We've got a chance at a tender from a regional electricity and water utility. They want a driverless reach truck for their central stores, one that can drive in any direction, because half of what they keep is pipe and conductor up to 4 m long that has to go lengthwise through doors and down aisles. The rest sits in steel stillages 800 wide and 1,200 long, with 720 mm clear between the feet and 100 mm under the frame. Figure on 150 trucks a year across their sites.

It carries 1,500 kg at 500 mm load centre. With a stillage aboard it can't be over 2.2 m in either direction in plan, and doors are 3.0 m high. The top rack beam is at 4.5 m, and 20 seconds to get up there is fine. Under the mezzanine it has to reach a 1.5 m beam without the truck growing past 3.0 m. To place a load it must push it forward at least 1 m from where it rides. Travel at 1.2 m/s or better. The floors are old indoor concrete with 10 mm dips and steps and falls of up to 2%, and truck plus load has to stay under 5 t. It should work four hours between charges and charge itself. ISO 3691-4 applies, people walk in these aisles.

Price is middle of the market: the tender scores purchase and upkeep together, and their own fitters do the repairs. They want to change the battery without a crane. We're a steel fabrication shop, so there's no money for moulds or press dies at this volume, and the assembly team is small, with one overhead crane.

# The design

**Fitting a load and a truck into 2.2 m**

1. **The mast travels between two legs.** A counterbalanced truck has only 1.0 m left behind a 1,200 mm load. With the load 0.8 m ahead of its axle and its own weight 0.5 m behind, it needs 1,500 × 0.8 / 0.5 = 2,400 kg just to balance. A margin of 1.5 makes that 3,600 kg, and the 5 t limit is broken. A fixed mast between legs is light, but can't push the load forward. So the mast rides back for travel and runs out 1,200 mm to place a load.

2. **The battery is the counterweight.** At full reach the load's centre is 780 mm ahead of the front axle: 1,500 × 9.81 × 0.78 = 11.5 kN m. The 450 kg battery, 1.5 m behind that axle, returns 6.6 kN m. Chassis, housings and drives give the rest.

**Driving sideways on old concrete**

3. **All four corners steer.** Fixed front wheels rule out sideways travel. Mecanum wheels allow it, but need four drives and put the weight on small rollers. Two driven 250 × 100 wheels stand at the rear, and two pairs of free 180 × 75 wheels in the legs.
   - Traction: rolling at 2% and climbing 2% take 4,400 × 9.81 × 0.04 = 1,730 N. Two wheels at 126 N m on a 125 mm radius give 2,020 N.
   - Rear steering at standstill: 0.5 × 1,800 × 9.81 × 0.025 = 221 N m at the wheel's rated load. A 400 W servo through 35:1 and a 123/20 gear pair gives 230 N m, and twice that at peak.

4. **The rear axle rocks ±2°.** On four rigid corners a dip can unload a drive wheel. The 120 × 120 × 8 beam swings on a 30 mm pin in bronze bushes, which gives each wheel 25 mm up or down. At 1,800 kg a wheel, 17.7 kN × 0.73 m bends the beam to about 115 MPa.

**Carrying a cantilever out and back**

5. **Four rollers in channels.** They stand 515 mm apart, both pairs behind the fork face, so that the mast can reach the leg tips. The load alone puts 1,500 × 9.81 × 1,165 / 515 / 2 = 16.6 kN on each front roller; steelwork and forward tilt bring it to about 24 kN. The channel is 150 × 50 × 15.

6. **Rack and pinion.** A cylinder with 1,200 mm of stroke would lie where the load rides. Two 160 cm³ hydraulic motors on the carriage drive along racks on the legs and give 12 kN. Rolling and slope ask for about 1 kN.

7. **A folding arm carries hoses and cables to the carriage.** It stands upright beside the mast and opens behind the load, so the bay stays free.

**Reaching 4.5 m from a 2.4 m mast**

8. **Three pairs of rails.** Two pairs would lift the forks about 1,750 + 1,730 + 50 = 3,530 mm. The third adds 1,750 and makes 5,280 mm. The load's moment, 1,500 × 9.81 × 0.735 = 10.8 kN m, bends a rail pair to 45 MPa.

9. **One central ram, and two for free lift.** No driver has to see past the middle one. It lifts the middle stage and, by chains, the inner one twice as far: about (2 × 1,925 + 210) × 9.81 = 39.8 kN, against 49.8 kN from a 63 mm bore at 160 bar. Its 50 mm rod, guided at the barrel's top, buckles at about 185 kN. At 150 mm/s it takes 28 l/min at 128 bar, or 6 kW of oil power, hence the 9 kW motor. The two 50 mm rams raise the forks 1,730 mm before the mast grows.

10. **Tilt and side shift.** The mast hangs in spherical bearings, and two 40/25 cylinders push on its foot, 0.81 m below them. Load, steelwork and forward lean ask about 15 kN m; even on their smaller side the cylinders give 19.8 kN m. The fork frame slides ±60 mm on two 50 mm shafts.

**People and fitters around it**

11. **Three floor-level scanners, safety edges on both flanks and the rear, four stop buttons.** The side edges stand 30 mm proud of the side plates. Spring brakes and load-holding valves hold without power. On valves alone the reach would creep on a slope, as its motors leak a little inside. So the left one has a built-in spring brake of 60 N m, where 1,000 × 0.03 = 30 N m is needed; the oil that drives the motor also releases it.

12. **Hydraulics left, controls right, battery between.** Hinged doors open both housings. The battery leaves rearward on roller tracks once two covers and one bar are off.

**Making 150 a year without dies**

- Load-bearing plates, gussets and links: laser-cut S355, flame-cut from 30 mm up, then welded.
- Rails, posts and ducts: sawn from stock channel and tube.
- Covers: folded sheet, mostly with 7.5 mm holes for M6, which absorb the scatter of a welded frame.
- Steering seats: 25 mm plate, faced to 20 mm after welding, because weld heat would warp a finished seat.
- Steering gears: hobbed C45 with hardened teeth.
- Axles and pins: turned; hose pulleys turned from acetal.
- Bought: forks to ISO 2328, wheels, gearboxes, servos, slewing rings, mast rollers, chains, cylinders, valves, battery, sensors. The fitters can replace them as units.

**Order of assembly**

1. Weld and paint the frames.
2. Build the drives onto the axle, bring it in from below and pin it. Fit the front wheel units.
3. Fit hydraulics, controls and battery.
4. Screw on the tail rails, which bridge the axle's notch, and the racks. Roll in the carriage with its arm, then fit end stops and reach motors.
5. Nest the mast's stages with rams and chains, crane the mast in from the front, and pin the tilt cylinders.
6. Add cabinet, tower and covers; fill, bleed, calibrate and test under load.

**Check against the brief**

- 1,500 kg at 500 mm: met for lift, 39.8 of 49.8 kN, and tilt, 15 of 19.8 kN m. The front rollers' rating and the welds' fatigue aren't shown and have to be worked out; proof load to be tested. An evenly filled 1,200 mm stillage has its centre at 600 mm, which cuts the load to about 1,300 kg.
- Plan: met, 1,988 long by 1,980 wide. A stillage ends about 14 mm behind the toes, as it rests on the pallet flap's screw heads.
- Door height: met, 2,674 mm at the navigation laser.
- Stillages: met in size, forks 690 mm over all in 720, their top at 50 mm under the 100 mm frame, and 940 mm between the rails for an 800 mm load. Test that camera and steering keep within the 15 mm left on each side.
- Long goods: met for tied bundles with level forks, carried above the 360 mm decks, 24 mm ahead of the housing lamps. Missed for loose pipe, which can roll off on a 2% fall and must ride in strapped cradles. Their length, posts and feet have to be worked out from the utility's pipe sizes and racks.
- 4.5 m beam: met, 5,280 mm at 300 mm/s, about 17 s.
- 1.5 m beam under the mezzanine: met, forks at 1,780 mm with the mast closed.
- Forward push: met, 1,200 mm, though it takes 15 s.
- Speed: met, 3,000 / 28 / 60 × π × 0.25 = 1.4 m/s against 1.2.
- Dips and steps of 10 mm: missed from a standstill, else to be tested. The axle's rock covers them, but the toes clear the floor by only 17 mm, and from a standstill the drives can't push the loaded front wheels up a square step: the load's share asks 1,065 × 9.81 × 41 / 80 = 5.4 kN, and they peak at 5.0. Larger front wheels or stronger drives have to be worked out, with the truck's own weight added. Until then the truck must back off, mast in and down, and take it at a run; test how fast.
- 2% falls: to be tested. Estimated tipping is at 7%, or 4.5% with the mast tilted forward, and braking at 0.3 m/s² on a 2% fall takes 2 + 3 = 5%. So the safety controller bars travel while a raised or reached-out mast leans forward. While the truck moves, it bars tilting such a mast forward, and raising or reaching out one that already leans forward. Standing takes only the fall's own 2%.
- Under 5 t: met on an estimated 2,900 + 1,500 = 4,400 kg; to be weighed.
- Four hours: to be tested. 80% of 48 V × 270 Ah allows 2.6 kW on average.
- Self-charging: met through rear contacts; at 60 A that charge takes at least 3.6 h.
- Battery without a crane: met, onto a roller table 570 mm high.
- ISO 3691-4: to be tested. Long goods overhang each side edge by 2,000 − 990 = 1,010 mm, but the controller picks the scanners' fields by speed and steering angle only; fields for such loads must be added.
- Purchase and upkeep: not costed; parts, shop hours and service must be priced before the bid.
- Small team, one crane: not shown; count hours and lifts per truck.

The model still lacks two things named above: the strapped cradles for loose pipe and the battery's roller table.

Trade-offs I accept, except the second, which stays open:
- The raised mast is soft sideways, an estimated 80 mm of sway per m/s². With the mast raised or reached out, travel is held to 0.15 m/s and braking to 0.3 m/s².
- The carrier's chain adjusters take up 18 mm before their studs meet the inner foot; after that both chains must be replaced, though 18 mm is only 0.9% of their 133 × 15.875 = 2,111 mm. The inner foot needs holes under the studs, and the adjusters longer necks.
- An 800 mm Euro pallet entered at its short end needs the forks closer together, and the pallet switch's post blocks the right one.

design.py (build123d, millimetres) builds the pieces and their assembly, and ends with product, the parts list, where each made piece names the folder of its shop programs. Its other words: bodies: what moves as one, the first standing still; joins: how the copies of a body hold; joints: a tree, each at 0 in the pose drawn; stops: copies that meet at the end of a range; loops: pins that close a linkage; couples: gears, screws, belts and cables; rolls: how it runs on the floor; cables: drawn only; order: each copy with the way it comes from, and how far; show: about six seconds of the product at work; along: threaded on before the wire is fixed; carries: the load of its use; yearly: how many are made in a year; spec: the ratings, loads, sizes and flows of such a product; drives: what moves each axis; tools: tool points with their payload. Part 1 of 6:

FILE: design.py
"""Driverless multi-directional reach truck, 1,500 kg at 500 mm.

Sizes are in the truck's own frame: X along the forks, Y to its left, Z up, x = 0 on the housings' front."""

import math
from contextlib import contextmanager

from build123d import *


HEADING = -90
LEFT, RIGHT = 1, -1
SIDES = (LEFT, RIGHT)
UP, DOWN, FORE, AFT = (0, 0, 1), (0, 0, -1), (1, 0, 0), (-1, 0, 0)
CUT = Mode.SUBTRACT
PITCH = {3: 0.5, 4: 0.7, 5: 0.8, 6: 1, 8: 1.25, 10: 1.5, 12: 1.75, 16: 2, 20: 2.5, 24: 3}
CLEAR = {3: 3.4, 4: 4.5, 5: 5.5, 6: 6.6, 8: 9, 10: 11, 12: 13.5, 16: 17.5}


def circle_of(pcd, count, start=0):
    return [(pcd / 2 * math.cos(a := math.radians(start + 360 * k / count)), pcd / 2 * math.sin(a)) for k in range(count)]


# Body
HALF_WIDTH, LEG_TIP, BAY = 960, 1200, 480
BELLY, SEAM, DECK_TOP, WAIST, ROOF_TOP = 75, 300, 360, 757, 1520
WALL_T, SHEET_T, SHEET_R, THIN_T, PANEL_T = 8, 3, 4, 6, 5
COVER_HOLE = 7.5
SIDE_Y = HALF_WIDTH - WALL_T
SIDE_END, DOOR_SEAM, SEAM_GAP = -547, -133, 5
REAR_X = -692  # inner face of the rear skin, behind cut corners
REAR_Y = SIDE_Y - (SIDE_END - REAR_X)
HOOD_INNER = {LEFT: 545, RIGHT: 510}
HOOD_Y, HOOD_FOOT, ROOF_Z = HALF_WIDTH - SHEET_T, WAIST + 3, ROOF_TOP - WALL_T
HOOD_CORNER_X, HOOD_CORNER_Y = SIDE_END - 2, REAR_Y + 7
DOOR_FRONT, DOOR_GAP = -24, 4  # the doors' seams lie at the housings' corners
DOOR_RETURN, HINGE_POST, HINGE_PITCH, LEAF_T = 30, 50, 35, 6  # along the cut corner, from the side

# Channel of the reach rails and mast, and the roller that runs in it
RAIL_DEPTH, RAIL_FLANGE, RAIL_WALL, RAIL_GAP = 150, 50, 15, 3
ROLLER_D, ROLLER_W, ROLLER_BORE, ROLLER_COLLAR, SPIGOT_HOLE, WELD_GROOVE = 119.6, 30, 45, 4, 50, 8
THRUST_T, THRUST_PLAY, SHIM_T = 10, 0.5, 2
THRUST_Z = RAIL_GAP + RAIL_FLANGE - RAIL_WALL - THRUST_PLAY - THRUST_T

# Chassis
SPINE_Y, SPINE_T = 520, 15
LEG_Y = SPINE_Y + SPINE_T
DECK_Z, DECK_CORNER, DECK_R = DECK_TOP - THIN_T, 110, 8
TIP_T, TIP_Y, SIDE_FRONT = 10, 800, 1040
TIP_X = LEG_TIP - TIP_T
BULKHEAD_PITCH = 380
BULKHEAD_X = [k * BULKHEAD_PITCH for k in range(3)]
FLOOR_LENGTH = BULKHEAD_PITCH - SPINE_T
DECK_SCREW_Y, DECK_END_SCREW_X = (570, 900), (50, 1150)
DECK_SCREWS = [(x + SPINE_T / 2, y) for x in BULKHEAD_X[1:] for y in DECK_SCREW_Y] + [(x, SPINE_Y + SPINE_T / 2) for x in DECK_END_SCREW_X]
MOTOR_LOOM, SENSOR_LOOM = (900, 305), (915, 170)  # y and z of the cable ways through the bulkheads
TOP_PLATE_T, SHELF_Z = 12, 534
LOOM_SLOT_X, LOOM_SLOT_Y, LOOM_SLOT_R = {LEFT: (-371, -110), RIGHT: (-672, -110)}, (556, 632), 12  # cable way through the top plates
CROSS_LOOM, HOSE_WAY = (-630, 440), (-345, 665)  # x and z of the ways through the spines
WAY_D, HOSE_WAY_D, LOOM_WAY_D, POST_WAY_D = 80, 110, 40, 25
GUARD_X, GUARD_Y, GUARD_Z, GUARD_T = 1000, 755, (70, 286), 4
GUARD_SCREW_Z, GUARD_SCREW_IN = (110, 245), 20
MARKER_AT, GUARD_MARKER_AT, MARKER_SCREWS = (-478, 215), (1116, 190), (-40, 40)
TOE_AT, TOE_D, TOE_Y, TOE_ARM_Y = (1240, 35), 20, (480, 935), (540, 730)
EDGE_X, EDGE_Z, EDGE_H, EDGE_PROUD = (-540, 990), 95, 34, 30
EDGE_SCREW_X, EDGE_WAY_X = [EDGE_X[0] + 45 + 360 * k for k in range(5)], 120
BUMPER_Z, BUMPER_SCREW_Y = 140, (-700, 0, 700)
BUMPER_WAY_Y, CHARGE_AT, CHARGE_SCREWS = 150, (-300, 235), (-85, 85)
SCANNER_Z, SCANNER_AT, REAR_SCANNER_X, SCANNER_SCREWS = 125, (1135, 897), -636, ((25, -25), (-25, 25))
REAR_COVER_SCREWS = [(s * (SPINE_Y + SPINE_T / 2), z) for s in SIDES for z in (360, 690)]
RESET_AT, PANEL_HOLE = (739, 657), 22.5

# Wheels and steering
REAR_AXLE_X, FRONT_AXLE_X, TRACK = -490, 960, 730
DRIVE_D, DRIVE_W, DRIVE_RIM, DRIVE_RATIOS = 250, 100, 180, (4, 7)
LOAD_D, LOAD_W, LOAD_RIM, LOAD_Y, WEB_T = 180, 75, 140, 25, 40
MODULE, GEAR_TEETH, PINION_TEETH, GEAR_T, BACKLASH = 2, 123, 20, 20, 0.12
GEAR_CENTRES = MODULE * (GEAR_TEETH + PINION_TEETH) / 2
GEAR_BORE, SLEW_BORE, SLEW_D, SLEW_H, SLEW_INNER_PCD, SLEW_OUTER_PCD = 80, 100, 220, 35, 126, 195
SEAT_T, FACING, FRONT_GEAR_Z, REAR_GEAR_Z = 20, 2.5, 200, 296  # a ring's seat is faced into both sides of its plate
FACED_D, FACED_TAB, FACED_R = 230, (189, 46), 10
HOLD_DOWN_D, SEAT_CLAMPS, DRIVE_CLAMPS = CLEAR[6], [(u, v) for u in (-140, 110) for v in (-150, 150)], [(-100, -150), (105, -130), (150, -75), (130, 80), (-100, 100)]
SEAT_Z, DRIVE_PLATE_Z = FRONT_GEAR_Z + GEAR_T + SLEW_H, REAR_GEAR_Z + GEAR_T + SLEW_H
TURNTABLE_D = 158
MOTOR_SPIGOT, MOTOR_PCD = 110, 145  # the 130 mm square servo flange
NOSE_D, NOSE_SCREWS, PINION_BORE, KEY_W = 60, [(u, v) for u in (-31, 31) for v in (-31, 31)], 16, 5
LAYSHAFT_Y, WHEEL_FACE_Y, WHEEL_DISC_T, WHEEL_PILOT, WHEEL_PCD = 90, 35, 16, 60, 86
AXLE_SEAT, AXLE_NECK, AXLE_SHOULDER, AXLE_END = 40, 37, 28, 97
BEARING_BORE, BEARING_D, BEARING_W = 30, 62, 16  # 6206
BEAM, BEAM_WALL, BEAM_HALF, BEAM_LAP, ROCK = 120, 8, 606, 250, 2
ROCK_Z = DRIVE_PLATE_Z + SEAT_T + FACING + BEAM / 2
ROCK_PIN_D, ROCK_SEAT, BOSS_HOLE, BOSS_HALF, CROSS_GAP = 30, 36, 50, 72, 76
CROSS_X = (REAR_AXLE_X - CROSS_GAP - SPINE_T, REAR_AXLE_X + CROSS_GAP)
BULK_FRONT = CROSS_X[1] + SPINE_T
KEEPER_SCREWS = [(y, ROCK_Z + 28) for y in (-25, 25)]

# Reach carriage and tilt
REACH, REACH_Z, REACH_ROLLER_X = 1200, 150, (-625, -110)  # the forks' heels come out to the toe bars
RAIL_JOINT, TAIL_SCREWS = -300, [(x, z) for x in (-660, -610, -380, -330) for z in (-35, 35)]
CHEEK_T, UPRIGHT_T = 20, 30
SLED_Y = SPINE_Y - RAIL_FLANGE - RAIL_GAP - CHEEK_T
UPRIGHT_Y = SLED_Y - UPRIGHT_T
SLED_REAR, SLED_Z = -365, (80, 220)
STOP_L, STOP_SCREW_Z, BUFFER_Y = 50, (-25, 25), 300
STOP_X = REACH_ROLLER_X[1] + REACH + (ROLLER_D + STOP_L) / 2
RACK, RACK_MODULE, RACK_TEETH, RACK_X, RACK_Z, REACH_TEETH = 30, 3, 141, 277.5, REACH_Z + RAIL_DEPTH / 2, 20
RACK_SCREWS, REACH_R = [(255 * (k - 2.5), 10) for k in range(6)], RACK_MODULE * REACH_TEETH / 2
ORBIT_AT, ORBIT_SPIGOT, ORBIT_SCREWS = (-340, RACK_Z + RACK - RACK_MODULE + REACH_R), 82.5, circle_of(106.4, 4, 45)  # SAE A flange
ORBIT_L, ORBIT_SHAFT, PINION_HUB = 190, 25, (23, 42)
BRAKE_L, BRAKE_D, BRAKE_BACK = 50, 86, 10  # the left reach motor's brake; its valve stands so far back, clear of the mast's inner foot
PIN_D, CLEVIS_W, CYLINDER_DEAD, TILT_VALVE = 16, 44, 150, 60
PLATE_PLAY = 2  # room on a pin through plate that is left as rolled, and painted
PIVOT_Z, BLOCK_H, BLOCK_L, BLOCK_W, BLOCK_SCREW_X = REACH_Z + 795, 80, 130, 40, 48
JOURNAL_D, PIVOT_D, PIVOT_W, BALL_D, BALL_W = 40, 62, 22, 53, 28  # GE40 spherical plain bearing
PIVOT_Y, BLOCK_FOOT = 385, PIVOT_Z - BLOCK_H / 2
TILT, TILT_Y, TILT_Z, TILT_BASE_X, TILT_ROD_X, TILT_STROKE = (-4, 2), 385, 135, -335, -70, 86
ENCODER_SCREWS, REACH_ENCODER_AT, HEIGHT_ENCODER_Y = (-45, 45), (UPRIGHT_Y + UPRIGHT_T / 2, 400), -150
STAGE_SWITCH_Y, STAGE_SWITCH_SCREWS = 150, (-14, 14)

# The folding arm that carries the lines from the chassis to the carriage, on the right
ARM_FOOT, ARM_KNEE, ARM_HAND = (-375, 575), (-330, 1370), (-245, 575)
ARM_T, ARM_EYE, ARM_BORE, ARM_PIN_D, ARM_GAP, ARM_BOSS = 15, 22, 18, 16, 1, 20
ARM_BUSH_L, ARM_SHOULDER = 17, 20
FRONT_ARM_Y, REAR_ARM_Y = SLED_Y + ARM_BOSS + ARM_GAP, SPINE_Y - ARM_BOSS - ARM_GAP - ARM_T
DUCT, DUCT_W, DUCT_L, DUCT_X, DUCT_Z, CROSS_DUCT = 40, 80, 465, (-362, -302), 740, (-35, 492)
BIGHT_X, BIGHT_Z = (-372, -250), ARM_KNEE[1] - 60  # centred so far under the knee, the lines keep their length as it opens
GUIDE_AT, GUIDE_FRAME_SCREWS, FRAME_H = (-344, -140, 375), [(0, -50), (0, 50)], 17
GUIDE_LINES = {"lift": (17, 8, 22), "camera": (7, 9, 6), "shift right": (10, 9, -6), "shift left": (10, 9, -20),  # diameter, and place in the ducts
               "reach in": (10, -9, 12), "reach out": (10, -9, 26), "tilt right": (10, -9, -16), "tilt left": (10, -9, -2), "encoder": (6, -9, -28)}

# Mast, closed and lowered
MAST_X, MAST_HALF, RAIL_LENGTH = -195, 350, 2220
MAST_REAR, MAST_FRONT = MAST_X - RAIL_DEPTH / 2, MAST_X + RAIL_DEPTH / 2
OUTER_Y, MIDDLE_Y, INNER_Y, CARRIER_Y = (MAST_HALF - k * (RAIL_FLANGE + RAIL_GAP) for k in range(4))
OUTER_Z, MIDDLE_Z, INNER_Z, OUTER_LENGTH = 102, 135, 163, RAIL_LENGTH + 10  # lower ends of the rails
OUTER_FOOT_T, OUTER_FOOT_W, MIDDLE_FOOT_T, PLATE_T, FOOT_FRONT, FOOT_REAR = 35, 200, 30, 25, -92, -290
FOOT_Z, STAGE_ROLLER_Z = OUTER_Z - OUTER_FOOT_T / 2, (62, 400)
MAIN_LIFT, FREE_LIFT = 1750, 1730
MAIN_UP, FREE_UP = 30, 260
BAND_X, BAND_T, BAND_H, BAND_Z = (-343, -215), 12, 120, (740, 1915)
TONGUE_Z, TONGUE_HALF, TIE_FRONT, TOP_TIE_Z = BAND_Z[1] + BAND_H - PLATE_T - 10, 64, FOOT_REAR - 8, 2150
RAM_X, RAM_D, RAM_BORE, RAM_ROD, RAM_TOP = -210, 75, 63, 50, 2060
FREE_Y, FREE_D, FREE_BORE, FREE_ROD, FREE_TOP, FREE_ROD_TOP, STAY_Z = 133, 60, 50, 35, 1095, 1105, 1030
SHEAVE_R, SHEAVE_W, SHEAVE_PIN_D, CHAIN_D, SHEAVE_PLAY = 60, 28, 30, 16, 0.4
PULLEY_D, PULLEY_WALL, TWIN_GROOVES, FEED_GROOVES, GUARD_R = 140, 2, (11, 11), (18, 8), 73
RING_GROOVE = (28.6, 1.6)  # for DIN 471-30
HEAD_SHIM_D, HEAD_SHIM_T = 42, 1.5
TWIN_W, FEED_W = (sum(grooves) + 3 * PULLEY_WALL for grooves in (TWIN_GROOVES, FEED_GROOVES))
HEAD_GAP = (2 * SHEAVE_W + TWIN_W + FEED_W + 5 * SHEAVE_PLAY) / 2
MAIN_CHAIN_Y = HEAD_GAP - SHEAVE_PLAY - SHEAVE_W / 2
TWIN_Y, FEED_Y = (s * (HEAD_GAP - 2 * SHEAVE_PLAY - SHEAVE_W - w / 2) for s, w in zip(SIDES, (TWIN_W, FEED_W)))
STRAND_X, TREAD_R = (RAM_X - SHEAVE_R, RAM_X + SHEAVE_R), SHEAVE_R - CHAIN_D / 2
ANCHOR_STUD, ADJUSTER_STUD, ANCHOR_NECK, ANCHOR_PIN = 24, 41, 30, 56
MAIN_STUD, MAIN_RISE = 43, 42  # a main chain's adjuster stands so much higher, on a longer thread, to take up its wear
CLAMP_AT, CLAMP_PITCH, CLAMP_H, TONGUE_FRAME_SCREWS = (-205, 84), 20, 27, [(-290, -14), (-290, 14)]
HEAD_Z, HEAD_TOP, HEAD_CROWN, HEAD_T, HEAD_PAD = 2160, 2345, 2380, 10, 40
HEAD_X, HEAD_FRONT, HEAD_PIN_Z = MAST_REAR - HEAD_PAD, RAM_X + GUARD_R, HEAD_CROWN - GUARD_R
HEAD_SCREWS = [(s * (MIDDLE_Y - RAIL_FLANGE / 2), z) for s in SIDES for z in (2225, 2315)]
HEAD_COVER_SCREWS = [(x, s * (HEAD_GAP + HEAD_T / 2)) for x in (-240, -170) for s in SIDES]
YOKE_GAP, YOKE_T, YOKE_L, YOKE_BASE, YOKE_PIN_UP, YOKE_GUARD_UP = 30, 8, 70, 20, 105, GUARD_R + 4
CLEVIS_GRIP, HEAD_GRIP, YOKE_GRIP = CLEVIS_W + 0.3, 2 * (HEAD_GAP + HEAD_T) + PLATE_PLAY, TWIN_W + YOKE_GAP + 2 * YOKE_T + 1.5
YOKE_PULLEY_Y, TWIN_HALF = FREE_Y - YOKE_GAP / 2 - YOKE_T - TWIN_W / 2 - 0.5, (TWIN_GROOVES[0] + PULLEY_WALL) / 2
MAST_LINES = {"shift left": TWIN_Y + TWIN_HALF, "shift right": TWIN_Y - TWIN_HALF,  # y over the head
              "camera": FEED_Y + (FEED_GROOVES[0] + PULLEY_WALL) / 2, "lift": FEED_Y - (FEED_GROOVES[1] + PULLEY_WALL) / 2}
INNER_TOP, TIE_H, CAP_T, CAP_SCREWS = INNER_Z + RAIL_LENGTH, 30, 12, [(s * (RAIL_DEPTH - RAIL_WALL) / 2, -25) for s in SIDES]
EYE_AT = (-262, 2385)

# Carrier, fork frame and forks, lowered; ISO 2328 class 2B
FORK_T, FORK_W, FORK_L, FORK_Y, FORK_HEEL_R, FORK_TAPER, FORK_TIP_T, BLADE_TOP = 40, 100, 1150, 295, 40, 450, 12, 50
BAR_H, BAR_T, BAR_HALF, CARRIAGE_H, LIP_W, LIP_H, BAR_Z = 100, 40, 400, 407, 16, 13, BLADE_TOP + 152
BAR_TOP = BAR_Z + CARRIAGE_H
BAR_MIDDLE_Z = (BAR_Z + BAR_H / 2, BAR_TOP - BAR_H / 2)
NOTCH_Y = [s * (FORK_Y + k * 70) for s in SIDES for k in (-2, -1, 0, 1)]
HOOK_T, HOOK_H, HOOK_W, HOOK_PLAY, LATCH_X, SHANK_TOP = 35, 33, 90, 0.6, -11, BAR_TOP + 40
BACKREST_FOOT, BACKREST_TOP, BACKREST_T, BACKREST_ROD_Z = 235, 700, 10, 655
SHIFT, SHAFT_X, SHAFT_Z, SHAFT_D, SHAFT_SEAT, SHIFT_Z, SHIFT_D, LUG_Y = 60, -82, (262, 560), 50, 55, 410, 60, 273
CARRIER_REAR, CARRIER_ROLLER_Z, CARRIER_TIE_Z, SHIFT_SCREW_Z = MAST_X - 45, (223, 593), (202, 490), (-45, 45)
FLAP_X, FLAP_Z, FLAP_SCREW_Z, FLAP_ANGLE, FLAP_L, FLAP_W, FLAP_T = FORK_T + 0.3, 242, (254, 272), 17, 167, 90, 0.8
FLAP_POST_Y, FLAP_POST_T, FLAP_POST_X, FLAP_POST_Z, SENSOR_Z = FORK_W / 2 + 3 - FORK_Y, 25, 28, (222, 234), (125, 155)  # beside the right fork, which has no holes
CAMERA_Z, CAMERA_SCREW_Z, CAMERA_SCREW_Y = 100, (BAR_Z + 32, BAR_Z + 68), (-12, 12)

# Housings
POST, POST_WALL, POST_END_Z, POST_SIDE_Z = 40, 6, (60, 690), (100, 650)
POST_LAP_Z = (POST_END_Z[0] + HINGE_PITCH, POST_END_Z[1] - HINGE_PITCH)
INNER_POST_X, OUTER_POST_Y = (-SHEET_T - POST / 2, REAR_X + POST / 2), HOOD_Y - POST / 2
LAMP_Z, LATCH_AT, LATCH_SCREWS = 905, (-101, 860), (-31, 31)
FAN_AT, FAN_SCREWS, STOP_BUTTON_Z, ROOF_STOP_AT = (690, 1270), [(u, v) for u in (-52.5, 52.5) for v in (-52.5, 52.5)], 1430, (-400, 820)
WALL_WAY, ANTENNA_AT = (-520, 1425), (-610, -650)
LIGHT_T, TRAY_Z, TRAY_W, TRAY_SCREWS = 2, 1380, 70, [(WALL_WAY[0] + u, 1362) for u in (-18, 18)]
GRIP_AT, GRIP = (330, 1420), (120, 36)
TOWER_X, TOWER_Y, TOWER_DEPTH, TOWER_POST, TOWER_WALL, TOWER_SPAN = -320, -730, 150, 50, 4, 290
TOWER_Z, TOWER_SILL, TOWER_TOP = ROOF_TOP + WALL_T, 1845, 2506
TOWER_FRONT, TOWER_REAR = TOWER_X + TOWER_DEPTH / 2, TOWER_X - TOWER_DEPTH / 2
TOWER_SCREWS = [(TOWER_X + u, TOWER_Y + v) for u in (-98, 98) for v in (-150, 150)]
TOWER_PANEL_SCREWS = [(TOWER_Y + s * (TOWER_SPAN / 2 - 12), z) for s in SIDES for z in (1560, 1760)]
STRIP_SCREWS, STRIP_FRONT_Z, STRIP_SIDE_Z = (-55, 55), 2335, (1960, 2365)
SCREEN_Z, SCREEN_SCREWS = 1640, (-95, 95)
KNOB_Z = 1700
TOWER_STOP_AT, KEY_AT = (TOWER_Y + 40, 1780), (TOWER_Y - 40, 1780)
LIGHT_BAR_AT, LIGHT_BAR_SCREWS, LASER_AT, LASER_SCREWS = (-265, -690), (-142, 142), (-347, TOWER_Y), (-62, 62)
TOWER_WAY, SPOT_WAY_Z = (TOWER_X - 10, TOWER_Y + TOWER_SPAN / 2), 1900
SPOT_Y, SPOT_AT, SPOT_SCREWS = -886, (-490, 1950), ((-492, 1893), (-468, 1893))
HOLDER_AT, HOLDER_L = (-825, 1590), 160
CABINET_X, CABINET_Y, CABINET_Z, CABINET_CORNER = (-390, -153), (385, 645), (1040, 1940), 125
CABINET_STEP_Y, CABINET_FOOT_Z = HOOD_INNER[LEFT] - 2, ROOF_TOP + WALL_T
CABINET_SCREWS = [(x, y) for x in (-360, -190) for y in (590, 672)]
CABINET_WAY, TAB = (465, WALL_WAY[1]), 26
TAB_AT = [(CABINET_Y[0] + SHEET_T + TAB / 2, z) for z in (1075, 1880)] + [(CABINET_Y[1] - SHEET_T - TAB / 2, z) for z in (1570, 1770)]

# Battery, hydraulics and controls
BATTERY_X, BATTERY_HALF, BATTERY_H, TRACK_H, BATTERY_BAR_Z, BATTERY_BAR_H = (-682, BULK_FRONT), 495, 784, 30, 720, 40
BATTERY_Z, TRACK_AT, TRACK_ROLLER_D = SHELF_Z + THIN_T + TRACK_H, (-546, 470), 24
TRACK_ROLLER_X, TRACK_SCREW_X, PLUG_Y, PLUG_H = [80 * (k - 1.5) for k in range(4)], (-80, 80), 365, 5
TANK_AT, TANK, TANK_H, TANK_SCREWS = (-508, 730), 250, 340, [(20, 145), (90, 145), (-145, -80)]
LID_Z = WAIST + THIN_T + TANK_H
VALVE_AT, FILTER_AT, SUCTION_AT, FILLER_AT = (0, -72), (-72, 77), (72, 60), (6, 0)
VALVE_HALF, VALVE_H, SOLENOID_H, PORT_PITCH, RETURN_Z, VALVE_SCREWS, FLANGE_SCREWS = 72, 165, 60, 38, 105, (-86, 86), (-42, 42)
SUCTION_Y, SUCTION_Z, PORT_Y, PORT_Z, ELBOW_L, ELBOW_TAIL = 42, 45, 72, -90, 63, 40
PUMP_AT, STAND_HALF, STAND_H, STAND_W = (-200, 760), 122, 190, 230
STAND_SCREWS, MOUNT_AT, MOUNT_H = [(u, v) for u in (-152, 152) for v in (-80, 80)], [(u, v) for u in (-85, 85) for v in (-85, 85)], 25
PUMP_SCREWS = (-62, 62)
PANEL_Y, PANEL_Z = HOOD_INNER[RIGHT] + SHEET_T + POST, (800, 1480)
BOARD_AT, BOARD_L, BOARD_W, BOARD_T, STANDOFF_H = (-125, 1150), 160, 100, 1.6, 12
BOARD_HOLES = [(u, v) for u in (-75, 0, 75) for v in (-45, 45)]
BOARD_PLUGS = {"supply": (-58, -38), "bus": (-58, 38), "valves": (36, -38), "lamps": (28, 38)}
DEVICES = {  # width, height, depth
    "Traction drive": (130, 170, 70), "Steering drive": (64, 140, 90), "Converter": (130, 130, 60), "Safety controller": (120, 110, 100),
    "Vehicle controller": (130, 130, 50), "Navigation computer": (220, 130, 65), "Fuse block": (200, 70, 45), "Radio": (90, 50, 30),
    "Pump inverter": (140, 250, 90), "Contactor": (80, 90, 70), "Main fuse": (50, 110, 45), "Branch fuses": (128, 70, 45)}
DEVICE_EAR = 10
ON_PANEL = [("Traction drive", -570, 940), ("Traction drive", -420, 940), *[("Steering drive", -305 + 76 * k, 940) for k in range(4)],
            ("Converter", -570, 1150), ("Safety controller", -430, 1150), ("Vehicle controller", -290, 1150),
            ("Radio", -590, 1305), ("Fuse block", -375, 1370), ("Navigation computer", -160, 1370)]
IN_CABINET = [("Pump inverter", 465, 1236), ("Contactor", 450, 1640), ("Main fuse", 560, 1640), ("Branch fuses", 480, 1800)]
CHAIN_HOLES = [(STRAND_X[1], s * MAIN_CHAIN_Y) for s in SIDES] + [(STRAND_X[0], s * FREE_Y) for s in SIDES]
SLEW_INNER_HOLES, SLEW_OUTER_HOLES = circle_of(SLEW_INNER_PCD, 6, 30), circle_of(SLEW_OUTER_PCD, 6, 30)
SLEW_DOWELS, MOTOR_HOLES, WHEEL_HOLES = circle_of(SLEW_OUTER_PCD, 2, 60), circle_of(MOTOR_PCD, 4, 45), circle_of(WHEEL_PCD, 5, 18)


# ---------------------------------------------------------------- features


def along(point, way, x=None):
    """A place at point whose z looks along way."""
    return Location(Plane(origin=tuple(point), z_dir=tuple(way), x_dir=x))


def shifted(points, u=0, v=0):
    return [(p[0] + u, p[1] + v) for p in points]


def contour(*corners, mode=Mode.ADD):
    """A closed outline in the sketch at hand; a corner's third number rounds it."""
    runs = []
    for k, corner in enumerate(corners):
        here, before, after = (Vector(c[0], c[1]) for c in (corner, corners[k - 1], corners[(k + 1) % len(corners)]))
        if len(corner) < 3:
            runs.append([here])
            continue
        a, b, r = (before - here).normalized(), (after - here).normalized(), corner[2]
        half = math.radians(a.get_angle(b)) / 2
        runs.append([here + a * (r / math.tan(half)), here + (a + b).normalized() * (r / math.sin(half) - r), here + b * (r / math.tan(half))])
    edges = []
    for run, following in zip(runs, runs[1:] + runs[:1]):
        if len(run) == 3:
            edges.append(Edge.make_three_point_arc(*run))
        if (following[0] - run[-1]).length > 1e-6:
            edges.append(Edge.make_line(run[-1], following[0]))
    add(Face(Wire(edges)), mode=mode)


def oblong(u0, u1, v0, v1, r=0, mode=Mode.ADD):
    contour(*[(u, v, r) if r else (u, v) for u, v in ((u0, v0), (u1, v0), (u1, v1), (u0, v1))], mode=mode)


def rounds(d, points, mode=CUT):
    with Locations(*points):
        Circle(d / 2, mode=mode)


def bent(line, t, r):
    """The section of a folded sheet: thickness t on the right of line, inside radius r."""
    line = [Vector(*p) for p in line]
    ways = [(b - a).normalized() for a, b in zip(line, line[1:])]
    right = [Vector(w.Y, -w.X) for w in ways]
    near, far = [(line[0].X, line[0].Y)], [tuple(line[0] + right[0] * t)[:2]]
    for k in range(1, len(ways)):
        turns_left = ways[k - 1].cross(ways[k]).Z > 0
        out = line[k] + (right[k - 1] + right[k]) * (t / (1 + right[k - 1].dot(right[k])))
        near.append((line[k].X, line[k].Y, r if turns_left else r + t))
        far.append((out.X, out.Y, r + t if turns_left else r))
    contour(*near, (line[-1].X, line[-1].Y), tuple(line[-1] + right[-1] * t)[:2], *far[::-1])


def block(x0, x1, y0, y1, z0, z1, mode=Mode.ADD):
    with Locations(((x0 + x1) / 2, (y0 + y1) / 2, (z0 + z1) / 2)):
        Box(abs(x1 - x0), abs(y1 - y0), abs(z1 - z0), mode=mode)


def rod(d, start, end, mode=Mode.ADD):
    start, end = Vector(start), Vector(end)
    with Locations(along((start + end) / 2, end - start)):
        Cylinder(d / 2, (end - start).length, mode=mode)


def disc(d, z0, z1, at=(0, 0), mode=Mode.ADD):
    rod(d, (*at, z0), (*at, z1), mode)


def drill(d, depth, points, face):
    """Holes at points of a face that looks along face."""
    with Locations(*[along(p, face) for p in points]):
        Hole(d / 2, depth)


def tap(d, depth, points, face):
    """Blind threads, with the core drilled three pitches deeper."""
    core, floor = round(d - PITCH[d], 1) / 2, depth + 3 * PITCH[d]
    section = Face(Wire.make_polygon([(0, 0, 0), (d / 2, 0, 0), (d / 2, 0, -depth), (core, 0, -depth), (core, 0, -floor), (0, 0, -floor - 0.6 * core)]))
    with Locations(*[along(p, face) for p in points]):
        add(Solid.revolve(section, 360, Axis.Z), mode=CUT)


def countersink(d, depth, points, face):
    with Locations(*[along(p, face) for p in points]):
        CounterSinkHole(CLEAR[d] / 2, 1.12 * d + 0.1, depth, 90)


def stepped(steps, z=0, edge=0.5, mode=Mode.ADD):
    """Half the section of a shaft, or with CUT of a bore, from z up in steps of (diameter, length); edge is the lead-in at both ends."""
    corners = []
    for d, length in steps:
        corners += [(d / 2, z), (d / 2, z + length)]
        z += length
    (r0, z0), (r1, z1), lean = corners[0], corners[-1], edge if mode == CUT else -edge
    if edge:
        corners = [(r0 + lean, z0), (r0, z0 + edge), *corners[1:-1], (r1, z1 - edge), (r1 + lean, z1)]
    contour((0, z0), *corners, (0, z1), mode=mode)


def teeth(count, module=MODULE):
    """The outline of an involute spur gear, 20 degrees, with a gap on +X."""
    pitch, pressure = module * count / 2, math.radians(20)
    base, root, tip = pitch * math.cos(pressure), pitch - 1.25 * module, pitch + module
    involute = lambda r: math.tan(a := math.acos(min(base / r, 1))) - a
    half = lambda r: (math.pi * module / 2 - BACKLASH) / 2 / pitch + involute(pitch) - involute(r)
    at = lambda r, a: Vector(r * math.cos(a), r * math.sin(a))
    start, step, edges = max(base, root), 2 * math.pi / count, []
    for k in range(count):
        mid = (k + 0.5) * step
        for s in (-1, 1):
            edges.append(Edge.make_three_point_arc(*[at(r, mid + s * half(r)) for r in (start, pitch, tip)]))
            if start > root:
                edges.append(Edge.make_line(at(root, mid + s * half(start)), at(start, mid + s * half(start))))
        edges.append(Edge.make_line(at(tip, mid - half(tip)), at(tip, mid + half(tip))))
        edges.append(Edge.make_line(at(root, mid + half(start)), at(root, mid + step - half(start))))
    add(Face(Wire(edges)))


def channel():
    """The rails' section: its back lies on u = 0, its flanges point to -u."""
    oblong(-RAIL_FLANGE, 0, -RAIL_DEPTH / 2, RAIL_DEPTH / 2)
    oblong(-RAIL_FLANGE, -RAIL_WALL, RAIL_WALL - RAIL_DEPTH / 2, RAIL_DEPTH / 2 - RAIL_WALL, mode=CUT)


def box_tube(w, h, wall):
    RectangleRounded(w, h, 2 * wall)
    RectangleRounded(w - 2 * wall, h - 2 * wall, wall, mode=CUT)


def louvres(centres, length=90, width=8):
    with Locations(*centres):
        SlotOverall(length, width)


# ---------------------------------------------------------------- chassis: plates are drawn in the truck's sizes, about their middle plane


def make_spine():
    notch = ROCK_Z + BEAM / 2 / math.cos(math.radians(ROCK)) + LEG_Y * math.tan(math.radians(ROCK))  # the axle beam stops here
    rear, front, ledge = REAR_AXLE_X - CROSS_GAP + 6, REAR_AXLE_X + CROSS_GAP - 6, BATTERY_BAR_Z - BATTERY_BAR_H / 2
    with BuildPart() as p:
        with BuildSketch(Plane.XZ):
            contour((REAR_X, BELLY), (rear, BELLY), (rear, notch, 8), (front, notch, 8), (front, BELLY), (TIP_X, BELLY), (TIP_X, DECK_Z - 14),
                    (TIP_X - 14, DECK_Z), (0, DECK_Z), (0, WAIST), (BATTERY_X[0], WAIST), (BATTERY_X[0], ledge), (REAR_X, ledge))
            rounds(WAY_D, [CROSS_LOOM])
            rounds(HOSE_WAY_D, [HOSE_WAY])
            rounds(12, shifted(TAIL_SCREWS, 0, REACH_Z))
            rounds(8, shifted(RACK_SCREWS, RACK_X, RACK_Z))
        extrude(amount=SPINE_T / 2, both=True)
        tap(6, 14, [(REAR_X, 0, z) for y, z in REAR_COVER_SCREWS if y > 0], AFT)
        tap(8, 18, [(BATTERY_X[0], 0, BATTERY_BAR_Z)], AFT)
        tap(6, 14, [(x, 0, DECK_Z) for x in DECK_END_SCREW_X], UP)
    return p.part


def make_side_plate():
    with BuildPart() as p:
        with BuildSketch(Plane.XZ):
            contour((SIDE_END, 35, 10), (-330, 35, 40), (-205, BELLY, 40), (SIDE_FRONT, BELLY), (SIDE_FRONT, SEAM), (DOOR_SEAM, SEAM), (DOOR_SEAM, WAIST), (SIDE_END, WAIST))
            rounds(12, [MARKER_AT, (EDGE_WAY_X, EDGE_Z)])
            rounds(4, [(MARKER_AT[0] + u, MARKER_AT[1]) for u in MARKER_SCREWS])
            rounds(6, [(SIDE_FRONT - GUARD_SCREW_IN, z) for z in GUARD_SCREW_Z] + [(x, EDGE_Z) for x in EDGE_SCREW_X])
        extrude(amount=WALL_T / 2, both=True)
    return p.part


def make_cross_plate():  # the rails and the carriage's sides pass under its ends
    y, z = SLED_Y - 4, RACK_Z + 3
    with BuildPart() as p:
        with BuildSketch(Plane.YZ):
            contour((y, BELLY), (y, z, 6), (SPINE_Y, z), (SPINE_Y, SHELF_Z), (-SPINE_Y, SHELF_Z), (-SPINE_Y, z), (-y, z, 6), (-y, BELLY))
            rounds(ROCK_PIN_D + 0.25, [(0, ROCK_Z)])
            rounds(8, KEEPER_SCREWS + [(s * BUFFER_Y, REACH_Z) for s in SIDES])
            rounds(5, [(REACH_ENCODER_AT[0] + u, REACH_ENCODER_AT[1]) for u in ENCODER_SCREWS])
        extrude(amount=SPINE_T / 2, both=True)
    return p.part


def make_battery_shelf():
    with BuildPart() as p:
        with BuildSketch():
            oblong(REAR_X, BULK_FRONT, -SPINE_Y, SPINE_Y)
            rounds(6, [(TRACK_AT[0] + u, s * TRACK_AT[1]) for u in TRACK_SCREW_X for s in SIDES])
        extrude(amount=THIN_T / 2, both=True)
    return p.part


def make_battery_stop():
    with BuildPart() as p:
        Box(TIP_T, 2 * SPINE_Y, BATTERY_BAR_H)
    return p.part


def make_battery_bar():  # it locks the battery against its stop
    with BuildPart() as p:
        Box(TIP_T, 2 * (LEG_Y + 10), BATTERY_BAR_H)
        countersink(8, TIP_T, [(-TIP_T / 2, s * (SPINE_Y + SPINE_T / 2), 0) for s in SIDES], AFT)
    return p.part


def make_rear_skirt():
    with BuildPart() as p:
        with BuildSketch(Plane.XY.offset(BELLY)):
            bent([(SIDE_END, SIDE_Y), (REAR_X, REAR_Y), (REAR_X, -REAR_Y), (SIDE_END, -SIDE_Y)], WALL_T, 10)
        extrude(amount=SEAM - BELLY)
        drill(6, WALL_T, [(REAR_X - WALL_T, y, BUMPER_Z) for y in BUMPER_SCREW_Y], AFT)
        drill(12, WALL_T, [(REAR_X - WALL_T, BUMPER_WAY_Y, BUMPER_Z)], AFT)
        drill(6, WALL_T, [(REAR_X - WALL_T, CHARGE_AT[0] + v, CHARGE_AT[1]) for v in CHARGE_SCREWS], AFT)
        drill(30, WALL_T, [(REAR_X - WALL_T, *CHARGE_AT)], AFT)
    return p.part


def make_bulkhead():
    with BuildPart() as p:
        with BuildSketch(Plane.YZ):
            contour((LEG_Y, BELLY), (SIDE_Y, BELLY), (SIDE_Y, DECK_Z - 12), (SIDE_Y - 12, DECK_Z), (LEG_Y, DECK_Z))
            oblong(LEG_Y + 70, SIDE_Y - 110, BELLY + 60, SEAM - 20, 30, CUT)
            rounds(LOOM_WAY_D, [MOTOR_LOOM, SENSOR_LOOM])
        extrude(amount=SPINE_T / 2, both=True)
        tap(6, 14, [(0, y, DECK_Z) for y in DECK_SCREW_Y], UP)
    return p.part


def make_leg_floor():
    with BuildPart() as p:
        with BuildSketch():
            oblong(0, FLOOR_LENGTH, LEG_Y, SIDE_Y)
        extrude(amount=THIN_T / 2, both=True)
    return p.part


def steering_plate(outline, clamps, tapped=()):
    """A plate about a steering axis. The seats of ring and reducer are faced into both its sides after welding."""
    with BuildPart() as p:
        with BuildSketch():
            contour(*outline)
            rounds(MOTOR_SPIGOT, [(0, 0)])
            rounds(NOSE_D, [(GEAR_CENTRES, 0)])
            rounds(CLEAR[10], SLEW_OUTER_HOLES)
            rounds(12, SLEW_DOWELS + [(u, -v) for u, v in SLEW_DOWELS])
            rounds(6, shifted(NOSE_SCREWS, GEAR_CENTRES))
            rounds(HOLD_DOWN_D, clamps)
            if tapped:
                rounds(8, tapped)
        extrude(amount=SEAT_T / 2 + FACING, both=True)
        for s in SIDES:
            with BuildSketch(Plane.XY.offset(s * SEAT_T / 2)):
                Circle(FACED_D / 2)
                oblong(0, FACED_TAB[0], -FACED_TAB[1], FACED_TAB[1], FACED_R)
            extrude(amount=s * FACING, mode=CUT)
    return p.part


def make_wheel_seat():
    rear, corner = BULKHEAD_X[2] + SPINE_T, 135
    return steering_plate(shifted([(rear, LEG_Y), (TIP_X, LEG_Y), (TIP_X, SIDE_Y - corner), (TIP_X - corner, SIDE_Y), (rear, SIDE_Y)], -FRONT_AXLE_X, -TRACK), SEAT_CLAMPS)


def make_tip_plate():
    rail_top = REACH_Z + RAIL_DEPTH / 2
    with BuildPart() as p:
        with BuildSketch(Plane.YZ):
            contour((SPINE_Y, BELLY), (585, BELLY), (585, BELLY + 22, 8), (660, BELLY + 22, 8), (660, BELLY), (TIP_Y, BELLY), (TIP_Y, SEAM), (BAY, SEAM), (BAY, rail_top), (SPINE_Y, rail_top))
            oblong(628, 723, 230, 252, 10, CUT)
            oblong(492, 506, 235, 285, 6, CUT)
            rounds(6, [(TIP_Y - GUARD_SCREW_IN, z) for z in GUARD_SCREW_Z])
        extrude(amount=TIP_T / 2, both=True)
    return p.part


def make_corner_shelf():
    with BuildPart() as p:
        with BuildSketch():
            contour((1010, SIDE_Y), (1010, 885), (1125, 770), (TIP_X, 770), (TIP_X, SIDE_Y, 10))
            rounds(CLEAR[5], shifted(SCANNER_SCREWS, *SCANNER_AT))
            rounds(20, [SCANNER_AT])
        extrude(amount=THIN_T / 2, both=True)
    return p.part


def make_rear_shelf():
    with BuildPart() as p:
        with BuildSketch():
            oblong(REAR_X, CROSS_X[0], -70, 70)
            rounds(CLEAR[5], shifted(SCANNER_SCREWS, REAR_SCANNER_X))
            rounds(20, [(REAR_SCANNER_X, 0)])
        extrude(amount=THIN_T / 2, both=True)
    return p.part


def make_left_wall():
    with BuildPart() as p:
        with BuildSketch(Plane.XY.offset(SEAM)):
            bent([(-WALL_T, LEG_Y), (-WALL_T, SIDE_Y), (DOOR_SEAM + SEAM_GAP, SIDE_Y)], WALL_T, 10)
        extrude(amount=WAIST - SEAM)
        drill(LOOM_WAY_D, WALL_T, [(0, *MOTOR_LOOM)], FORE)
    return p.part


def make_right_wall():
    with BuildPart() as p:
        add(make_left_wall())
        drill(PANEL_HOLE, WALL_T, [(0, *RESET_AT)], FORE)
        mirror(about=Plane.XZ, mode=Mode.REPLACE)
    return p.part


def top_plate(s, tapped):
    with BuildPart() as p:
        with BuildSketch():
            contour((-WALL_T, LEG_Y), (-WALL_T, SIDE_Y, 10), (SIDE_END, SIDE_Y), (REAR_X, REAR_Y, 6), (REAR_X, LEG_Y))
            oblong(*LOOM_SLOT_X[s], *LOOM_SLOT_Y, LOOM_SLOT_R, CUT)
            if tapped:
                rounds(8, tapped)
        extrude(amount=TOP_PLATE_T / 2, both=True)
    return p.part


def make_left_top_plate():
    return top_plate(LEFT, shifted(TANK_SCREWS, *TANK_AT) + shifted(STAND_SCREWS, *PUMP_AT))


def make_right_top_plate():
    return top_plate(RIGHT, [])


def make_reach_rail():  # about the middle of its back
    with BuildPart() as p:
        with BuildSketch(Plane.YZ.offset(RAIL_JOINT)):
            channel()
        extrude(amount=LEG_TIP - RAIL_JOINT)
        drill(10, RAIL_WALL, [(STOP_X, 0, z) for z in STOP_SCREW_Z], (0, 1, 0))
    return p.part


def make_tail_rail():
    with BuildPart() as p:
        with BuildSketch(Plane.YZ.offset(REAR_X + 1)):
            channel()
        extrude(amount=RAIL_JOINT - REAR_X - 1.2)
        countersink(12, RAIL_WALL, [(x, -RAIL_WALL, z) for x, z in TAIL_SCREWS], (0, -1, 0))
    return p.part


def make_end_stop():
    with BuildPart() as p:
        with BuildSketch():
            RectangleRounded(100, STOP_L, 4)
        extrude(amount=CHEEK_T)
        countersink(10, CHEEK_T, [(z, 0, CHEEK_T) for z in STOP_SCREW_Z], UP)
    return p.part


def make_tilt_lug():  # about its pin
    foot = TILT_BASE_X - SLED_REAR
    with BuildPart() as p:
        with BuildSketch(Plane.XZ):
            contour((-foot, -28), (22, -20, 18), (22, 20, 18), (-foot, 28))
            rounds(PIN_D, [(0, 0)])
        extrude(amount=CHEEK_T / 2, both=True)
    return p.part


def make_post():
    with BuildPart() as p:
        with BuildSketch():
            box_tube(POST, POST, POST_WALL)
        extrude(amount=ROOF_Z - WAIST)
        drill(6, POST, [(0, 0, z) for z in POST_END_Z + POST_LAP_Z], FORE)
        drill(6, POST, [(0, 0, z) for z in POST_SIDE_Z], (0, 1, 0))
    return p.part


def roof(s, tapped, ways):
    with BuildPart() as p:
        with BuildSketch():
            r, rear = SHEET_R + SHEET_T, REAR_X - SHEET_T
            contour((0, s * HOOD_INNER[s]), (0, s * HALF_WIDTH, r), (HOOD_CORNER_X - 1.2, s * HALF_WIDTH, r), (rear, s * (HOOD_CORNER_Y + 1.2), r), (rear, s * HOOD_INNER[s]))
            rounds(8, tapped)
            for d, way in ways:
                rounds(d, [way])
        extrude(amount=WALL_T / 2, both=True)
    return p.part


def make_left_roof():
    return roof(LEFT, CABINET_SCREWS, [(PANEL_HOLE, ROOF_STOP_AT)])


def make_right_roof():
    return roof(RIGHT, TOWER_SCREWS, [(WAY_D, (TOWER_X, TOWER_Y)), (PANEL_HOLE, ANTENNA_AT)])


def make_toe_arm():  # its neck is slim where it passes the scanners' plane
    x, z = TOE_AT
    with BuildPart() as p:
        with BuildSketch(Plane.XZ):
            contour((LEG_TIP, BELLY + 35), (LEG_TIP, BELLY - 5), (x - 7, BELLY - 13, 4), (x - 7, z + 16), (x - 18, z + 12, 6), (x - 18, z - 18, 14),
                    (x + 18, z - 18, 14), (x + 18, z + 12, 6), (x + 7, z + 16), (x + 7, BELLY, 12), (LEG_TIP + 8, BELLY + 35))
            rounds(TOE_D + 0.2, [TOE_AT])
        extrude(amount=THIN_T / 2, both=True)
    return p.part


def make_toe_bar():
    with BuildPart() as p:
        with BuildSketch():
            Circle(TOE_D / 2)
        extrude(amount=TOE_Y[1] - TOE_Y[0])
    return p.part


# ---------------------------------------------------------------- covers


def make_left_deck():
    back, relief = DECK_R + THIN_T, 1  # the folds part at the corners
    x, y, corner = LEG_TIP - back, HALF_WIDTH - back, DECK_CORNER - back * (2 - math.sqrt(2))
    rim = [(x, BAY), (x, y - corner), (x - corner, y), (3, y)]
    with BuildPart() as p:
        with BuildSketch(Plane.XY.offset(DECK_Z)):
            contour((3, BAY), *rim)
        extrude(amount=THIN_T)
        for a, b in zip(rim, rim[1:]):
            run = Vector(*b) - Vector(*a)
            start, end = relief * (a != rim[0]), relief * (b != rim[-1])
            with BuildSketch(Plane(origin=(*b, 0), x_dir=(run.Y, -run.X, 0), z_dir=-run).offset(end)):
                bent([(DECK_R, SEAM + 4), (DECK_R, DECK_Z), (-5, DECK_Z)], THIN_T, DECK_R)
            extrude(amount=run.length - start - end)
        countersink(6, THIN_T, [(u, v, DECK_TOP) for u, v in DECK_SCREWS], UP)
    return p.part


def mirrored(piece):
    with BuildPart() as p:
        add(piece)
        mirror(about=Plane.XZ, mode=Mode.REPLACE)
    return p.part


def make_right_deck():
    return mirrored(make_left_deck())


def make_left_guard():
    (low, high), (x, z) = GUARD_Z, GUARD_MARKER_AT
    with BuildPart() as p:
        with BuildSketch(Plane.XY.offset(low)):
            bent([(LEG_TIP, GUARD_Y), (LEG_TIP, HALF_WIDTH), (GUARD_X, HALF_WIDTH)], GUARD_T, 5)
        extrude(amount=high - low)
        with BuildSketch(Plane.XZ.offset(-HALF_WIDTH)):
            contour((GUARD_X, high - 16), (1060, high - 16), (1078, high), (GUARD_X, high))
            rounds(COVER_HOLE, [(SIDE_FRONT - GUARD_SCREW_IN, v) for v in GUARD_SCREW_Z], Mode.ADD)
            rounds(4, [(x + u, z) for u in MARKER_SCREWS], Mode.ADD)
            rounds(12, [(x, z)], Mode.ADD)
        extrude(amount=-GUARD_T, mode=CUT)
        with BuildSketch(Plane.YZ.offset(LEG_TIP)):
            rounds(COVER_HOLE, [(TIP_Y - GUARD_SCREW_IN, v) for v in GUARD_SCREW_Z], Mode.ADD)
            oblong(930, 942, low - 10, low + 24, 5)
            oblong(912, 942, low + 34, low + 46, 5)
        extrude(amount=GUARD_T, mode=CUT)
    return p.part


def make_right_guard():
    return mirrored(make_left_guard())


def make_guard_lid():
    x, y, leg = LEG_TIP + GUARD_T, HALF_WIDTH + GUARD_T, 124
    with BuildPart() as p:
        with BuildSketch():
            contour((x, y, 5 + GUARD_T), (x - leg, y), (x - leg, y - 24), (x - 24, y - leg), (x, y - leg))
            rounds(22, [(x - 58, y - 30)])
        extrude(amount=GUARD_T / 2, both=True)
    return p.part


def inner_post_y(s):
    return HOOD_INNER[s] + SHEET_T + POST / 2


def lamp_y(s):
    return (HOOD_INNER[s] + HALF_WIDTH) / 2


def hood(s):
    with BuildPart() as p:
        with BuildSketch(Plane.XY.offset(HOOD_FOOT)):
            bent([(-SHEET_T, HOOD_INNER[s]), (-SHEET_T, HOOD_Y), (DOOR_FRONT + DOOR_GAP, HOOD_Y)], SHEET_T, SHEET_R)
        extrude(amount=ROOF_Z - 1 - HOOD_FOOT)
        drill(COVER_HOLE, SHEET_T, [(0, y, WAIST + z) for y in (inner_post_y(s), OUTER_POST_Y) for z in POST_END_Z], FORE)
        drill(PANEL_HOLE, SHEET_T, [(0, lamp_y(s), LAMP_Z)], FORE)
    return p.part


def make_left_hood():
    return hood(LEFT)


def make_right_hood():
    return mirrored(hood(RIGHT))


def on_corner(run, off=0):
    """A point in plan, so far along the left hood's cut corner from the side, and so far out from its inner face."""
    return HOOD_CORNER_X - (run + off) * math.sqrt(0.5), HOOD_Y - (run - off) * math.sqrt(0.5)


def make_left_door():
    x, z = LATCH_AT
    with BuildPart() as p:
        with BuildSketch(Plane.XY.offset(HOOD_FOOT)):
            bent([(DOOR_FRONT, HOOD_Y), on_corner(0), on_corner(DOOR_RETURN)], SHEET_T, SHEET_R)
        extrude(amount=ROOF_Z - 2 - HOOD_FOOT)
        with BuildSketch(Plane.XZ.offset(-HOOD_Y)):
            oblong(x - 18, x + 18, z - 24, z + 24, 3)
            rounds(3, [(x, z + v) for v in LATCH_SCREWS], Mode.ADD)
        extrude(amount=-SHEET_T, mode=CUT)
    return p.part


def make_right_door():
    return mirrored(make_left_door())


def hood_back(s):
    fan_y, fan_z = FAN_AT
    with BuildPart() as p:
        with BuildSketch(Plane.XY.offset(HOOD_FOOT)):
            bent([on_corner(DOOR_RETURN + DOOR_GAP), (REAR_X, HOOD_CORNER_Y), (REAR_X, HOOD_INNER[s])], SHEET_T, SHEET_R)
        extrude(amount=ROOF_Z - 1 - HOOD_FOOT)
        drill(COVER_HOLE, SHEET_T, [(*on_corner(HINGE_POST, SHEET_T), WAIST + z) for z in POST_END_Z + POST_LAP_Z], (-1, 1, 0))
        with BuildSketch(Plane.YZ.offset(REAR_X)):
            rounds(COVER_HOLE, [(inner_post_y(s), WAIST + z) for z in POST_END_Z + POST_LAP_Z], Mode.ADD)
            rounds(CLEAR[4], shifted(FAN_SCREWS, *FAN_AT), Mode.ADD)
            rounds(PANEL_HOLE, [(fan_y, STOP_BUTTON_Z)], Mode.ADD)
            louvres([(fan_y, fan_z + 14 * k) for k in range(-3, 4)], 84)
            louvres([(fan_y, 840 + 20 * k) for k in range(6)], 140)
        extrude(amount=-SHEET_T, mode=CUT)
    return p.part


def make_left_back():
    return hood_back(LEFT)


def make_right_back():
    return mirrored(hood_back(RIGHT))


def make_inner_wall():
    with BuildPart() as p:
        with BuildSketch(Plane.XZ):
            oblong(REAR_X, -SHEET_T, WAIST + 1, ROOF_Z - 1)
            rounds(COVER_HOLE, [(x, WAIST + z) for x in INNER_POST_X for z in POST_SIDE_Z])
            rounds(WAY_D, [WALL_WAY])
            rounds(5, TRAY_SCREWS)
        extrude(amount=SHEET_T / 2, both=True)
    return p.part

def make_cable_tray():  # over the battery, from wall to wall
    x, (left, right), low = WALL_WAY[0], (HOOD_INNER[LEFT] - LIGHT_T, LIGHT_T - HOOD_INNER[RIGHT]), TRAY_SCREWS[0][1] - 12
    with BuildPart() as p:
        with BuildSketch(Plane.YZ.offset(x)):
            bent([(left, low), (left, TRAY_Z - LIGHT_T), (right, TRAY_Z - LIGHT_T), (right, low)], LIGHT_T, SHEET_T)
        extrude(amount=TRAY_W / 2 - 5, both=True)
        with BuildSketch(Plane.XZ.offset(-right - 10)):
            bent([(x - TRAY_W / 2, TRAY_Z + 25), (x - TRAY_W / 2, TRAY_Z), (x + TRAY_W / 2, TRAY_Z), (x + TRAY_W / 2, TRAY_Z + 25)], LIGHT_T, SHEET_T)
        extrude(amount=right + 10 - PLUG_Y + 40)
        for s in SIDES:
            drill(CLEAR[5] + 0.5, LIGHT_T, [(u, s * HOOD_INNER[s], z) for u, z in TRAY_SCREWS], (0, s, 0))
    return p.part


def make_rear_cover():
    with BuildPart() as p:
        with BuildSketch(Plane.XY.offset(SEAM + 3)):
            bent([(SIDE_END - 2, SIDE_Y - 2), (REAR_X, REAR_Y), (REAR_X, -REAR_Y), (SIDE_END - 2, 2 - SIDE_Y)], SHEET_T, SHEET_R)
        extrude(amount=WAIST - SEAM - 3)
        with BuildSketch(Plane.YZ.offset(REAR_X)):
            rounds(COVER_HOLE, REAR_COVER_SCREWS, Mode.ADD)
            louvres([(s * FAN_AT[0], 560 + 20 * k) for s in SIDES for k in range(6)], 140)
        extrude(amount=-SHEET_T, mode=CUT)
    return p.part


def make_battery_cover():
    x, (grip_y, grip_z) = REAR_X - SHEET_T, GRIP_AT
    with BuildPart() as p:
        with BuildSketch(Plane.XZ.offset(inner_post_y(RIGHT) + POST / 2)):
            bent([(-410, ROOF_TOP + 4), (x, ROOF_TOP + 4), (x, HOOD_FOOT)], LIGHT_T, SHEET_T)
        extrude(amount=-(inner_post_y(LEFT) + inner_post_y(RIGHT) + POST))
        with BuildSketch(Plane.YZ.offset(x)):
            rounds(12, [(s * inner_post_y(s), WAIST + z) for s in SIDES for z in POST_END_Z], Mode.ADD)
            rounds(COVER_HOLE, [(s * inner_post_y(s), WAIST + z) for s in SIDES for z in POST_LAP_Z], Mode.ADD)
            louvres([(y, 1180 + 20 * k) for y in (-300, 0, 300) for k in range(5)], 140)
            louvres([(s * grip_y, grip_z) for s in SIDES], *GRIP)
        extrude(amount=-LIGHT_T, mode=CUT)
    return p.part


# ---------------------------------------------------------------- tower and power cabinet


def make_tower_foot():
    with BuildPart() as p:
        with BuildSketch():
            oblong(TOWER_X - 114, TOWER_X + 114, TOWER_Y - 176, TOWER_Y + 176, 12)
            rounds(CLEAR[8], TOWER_SCREWS)
            rounds(WAY_D, [(TOWER_X, TOWER_Y)])
        extrude(amount=WALL_T / 2, both=True)
    return p.part


def tower_post(s):
    """The post on side s of the tower, about the middle of its foot."""
    front, side, deep = TOWER_DEPTH / 2, TOWER_POST / 2, TOWER_WALL + 1
    with BuildPart() as p:
        with BuildSketch():
            box_tube(TOWER_DEPTH, TOWER_POST, TOWER_WALL)
        extrude(amount=TOWER_TOP - TOWER_Z)
        drill(4, deep, [(front, 0, STRIP_FRONT_Z + v - TOWER_Z) for v in STRIP_SCREWS], FORE)
        drill(10, deep, [(front, 0, STRIP_FRONT_Z - TOWER_Z)], FORE)
        drill(4, deep, [(-front, y - TOWER_Y - s * TOWER_SPAN / 2, z - TOWER_Z) for y, z in TOWER_PANEL_SCREWS if s * (y - TOWER_Y) > 0], AFT)
        drill(POST_WAY_D, deep, [(0, -s * side, SCREEN_Z - TOWER_Z)], (0, -s, 0))
        if s == LEFT:
            drill(6, deep, [(front, 0, KNOB_Z - TOWER_Z)], FORE)
        else:
            drill(4, deep, [(0, -side, z + v - TOWER_Z) for z in STRIP_SIDE_Z for v in STRIP_SCREWS] + [(0, -side, SCREEN_Z + v - TOWER_Z) for v in SCREEN_SCREWS], (0, -1, 0))
            drill(10, deep, [(0, -side, z - TOWER_Z) for z in (*STRIP_SIDE_Z, SCREEN_Z)], (0, -1, 0))
            drill(POST_WAY_D, deep, [(-front, 0, SPOT_WAY_Z - TOWER_Z)], AFT)
    return p.part


def make_inner_tower_post():
    return tower_post(LEFT)


def make_outer_tower_post():
    return tower_post(RIGHT)


def make_tower_lintel():
    with BuildPart() as p:
        with BuildSketch(Plane.XZ):
            box_tube(TOWER_DEPTH, TOWER_POST, TOWER_WALL)
        extrude(amount=(TOWER_SPAN - TOWER_POST) / 2, both=True)
    return p.part


def make_tower_top():
    with BuildPart() as p:
        with BuildSketch():
            oblong(TOWER_REAR - 5, TOWER_FRONT + 10, TOWER_Y - 176, TOWER_Y + 206, 8)
            rounds(5, [(LIGHT_BAR_AT[0], LIGHT_BAR_AT[1] + v) for v in LIGHT_BAR_SCREWS] + [(LASER_AT[0], LASER_AT[1] + v) for v in LASER_SCREWS])
            rounds(POST_WAY_D, [TOWER_WAY])
        extrude(amount=WALL_T / 2, both=True)
    return p.part


def make_tower_front():
    x, z = TOWER_FRONT - SHEET_T - TOWER_WALL, TOWER_SILL - SHEET_T
    with BuildPart() as p:
        with BuildSketch(Plane.XZ):
            bent([(x, TOWER_Z), (x, z), (TOWER_REAR, z)], SHEET_T, SHEET_R)
        extrude(amount=(TOWER_SPAN - TOWER_POST) / 2, both=True)
    return p.part


def make_tower_back():
    with BuildPart() as p:
        with BuildSketch(Plane.YZ):
            oblong(TOWER_Y - TOWER_SPAN / 2 + 2, TOWER_Y + TOWER_SPAN / 2 - 2, TOWER_Z + 10, TOWER_SILL, 5)
            rounds(CLEAR[4] + 0.5, TOWER_PANEL_SCREWS)
            rounds(PANEL_HOLE, [TOWER_STOP_AT, KEY_AT])
        extrude(amount=SHEET_T / 2, both=True)
    return p.part


def make_pendant_holder():
    with BuildPart() as p:
        with BuildSketch(Plane.YZ):
            box_tube(40, 60, 2)
        extrude(amount=-HOLDER_L)
    return p.part


def make_spot_arm():
    with BuildPart() as p:
        with BuildSketch(Plane.XZ):
            contour((TOWER_REAR, 1785), (TOWER_REAR, 1840), (-452, 1906, 8), (-506, 1906, 8), (-506, 1878, 8))
            rounds(5, SPOT_SCREWS)
        extrude(amount=THIN_T / 2, both=True)
    return p.part


def cabinet_face():
    (inner, outer), (low, high) = CABINET_Y, CABINET_Z
    contour((inner, low, 7), (CABINET_STEP_Y, low), (CABINET_STEP_Y, CABINET_FOOT_Z), (outer, CABINET_FOOT_Z), (outer, high - CABINET_CORNER, 7), (outer - CABINET_CORNER, high, 7), (inner, high))


def device_screws(name, u, v):
    return [(u, v + k * (DEVICES[name][1] / 2 + DEVICE_EAR)) for k in (-1, 1)]


def make_cabinet_back():
    with BuildPart() as p:
        with BuildSketch(Plane.YZ):
            cabinet_face()
            rounds(WAY_D, [CABINET_WAY])
            rounds(5, [hole for device in IN_CABINET for hole in device_screws(*device)])
        extrude(amount=PANEL_T / 2, both=True)
    return p.part


def make_cabinet_door():
    with BuildPart() as p:
        with BuildSketch(Plane.YZ):
            cabinet_face()
            oblong(572, 596, 1620, 1790, 11, CUT)
            rounds(COVER_HOLE, TAB_AT)
        extrude(amount=SHEET_T / 2, both=True)
    return p.part
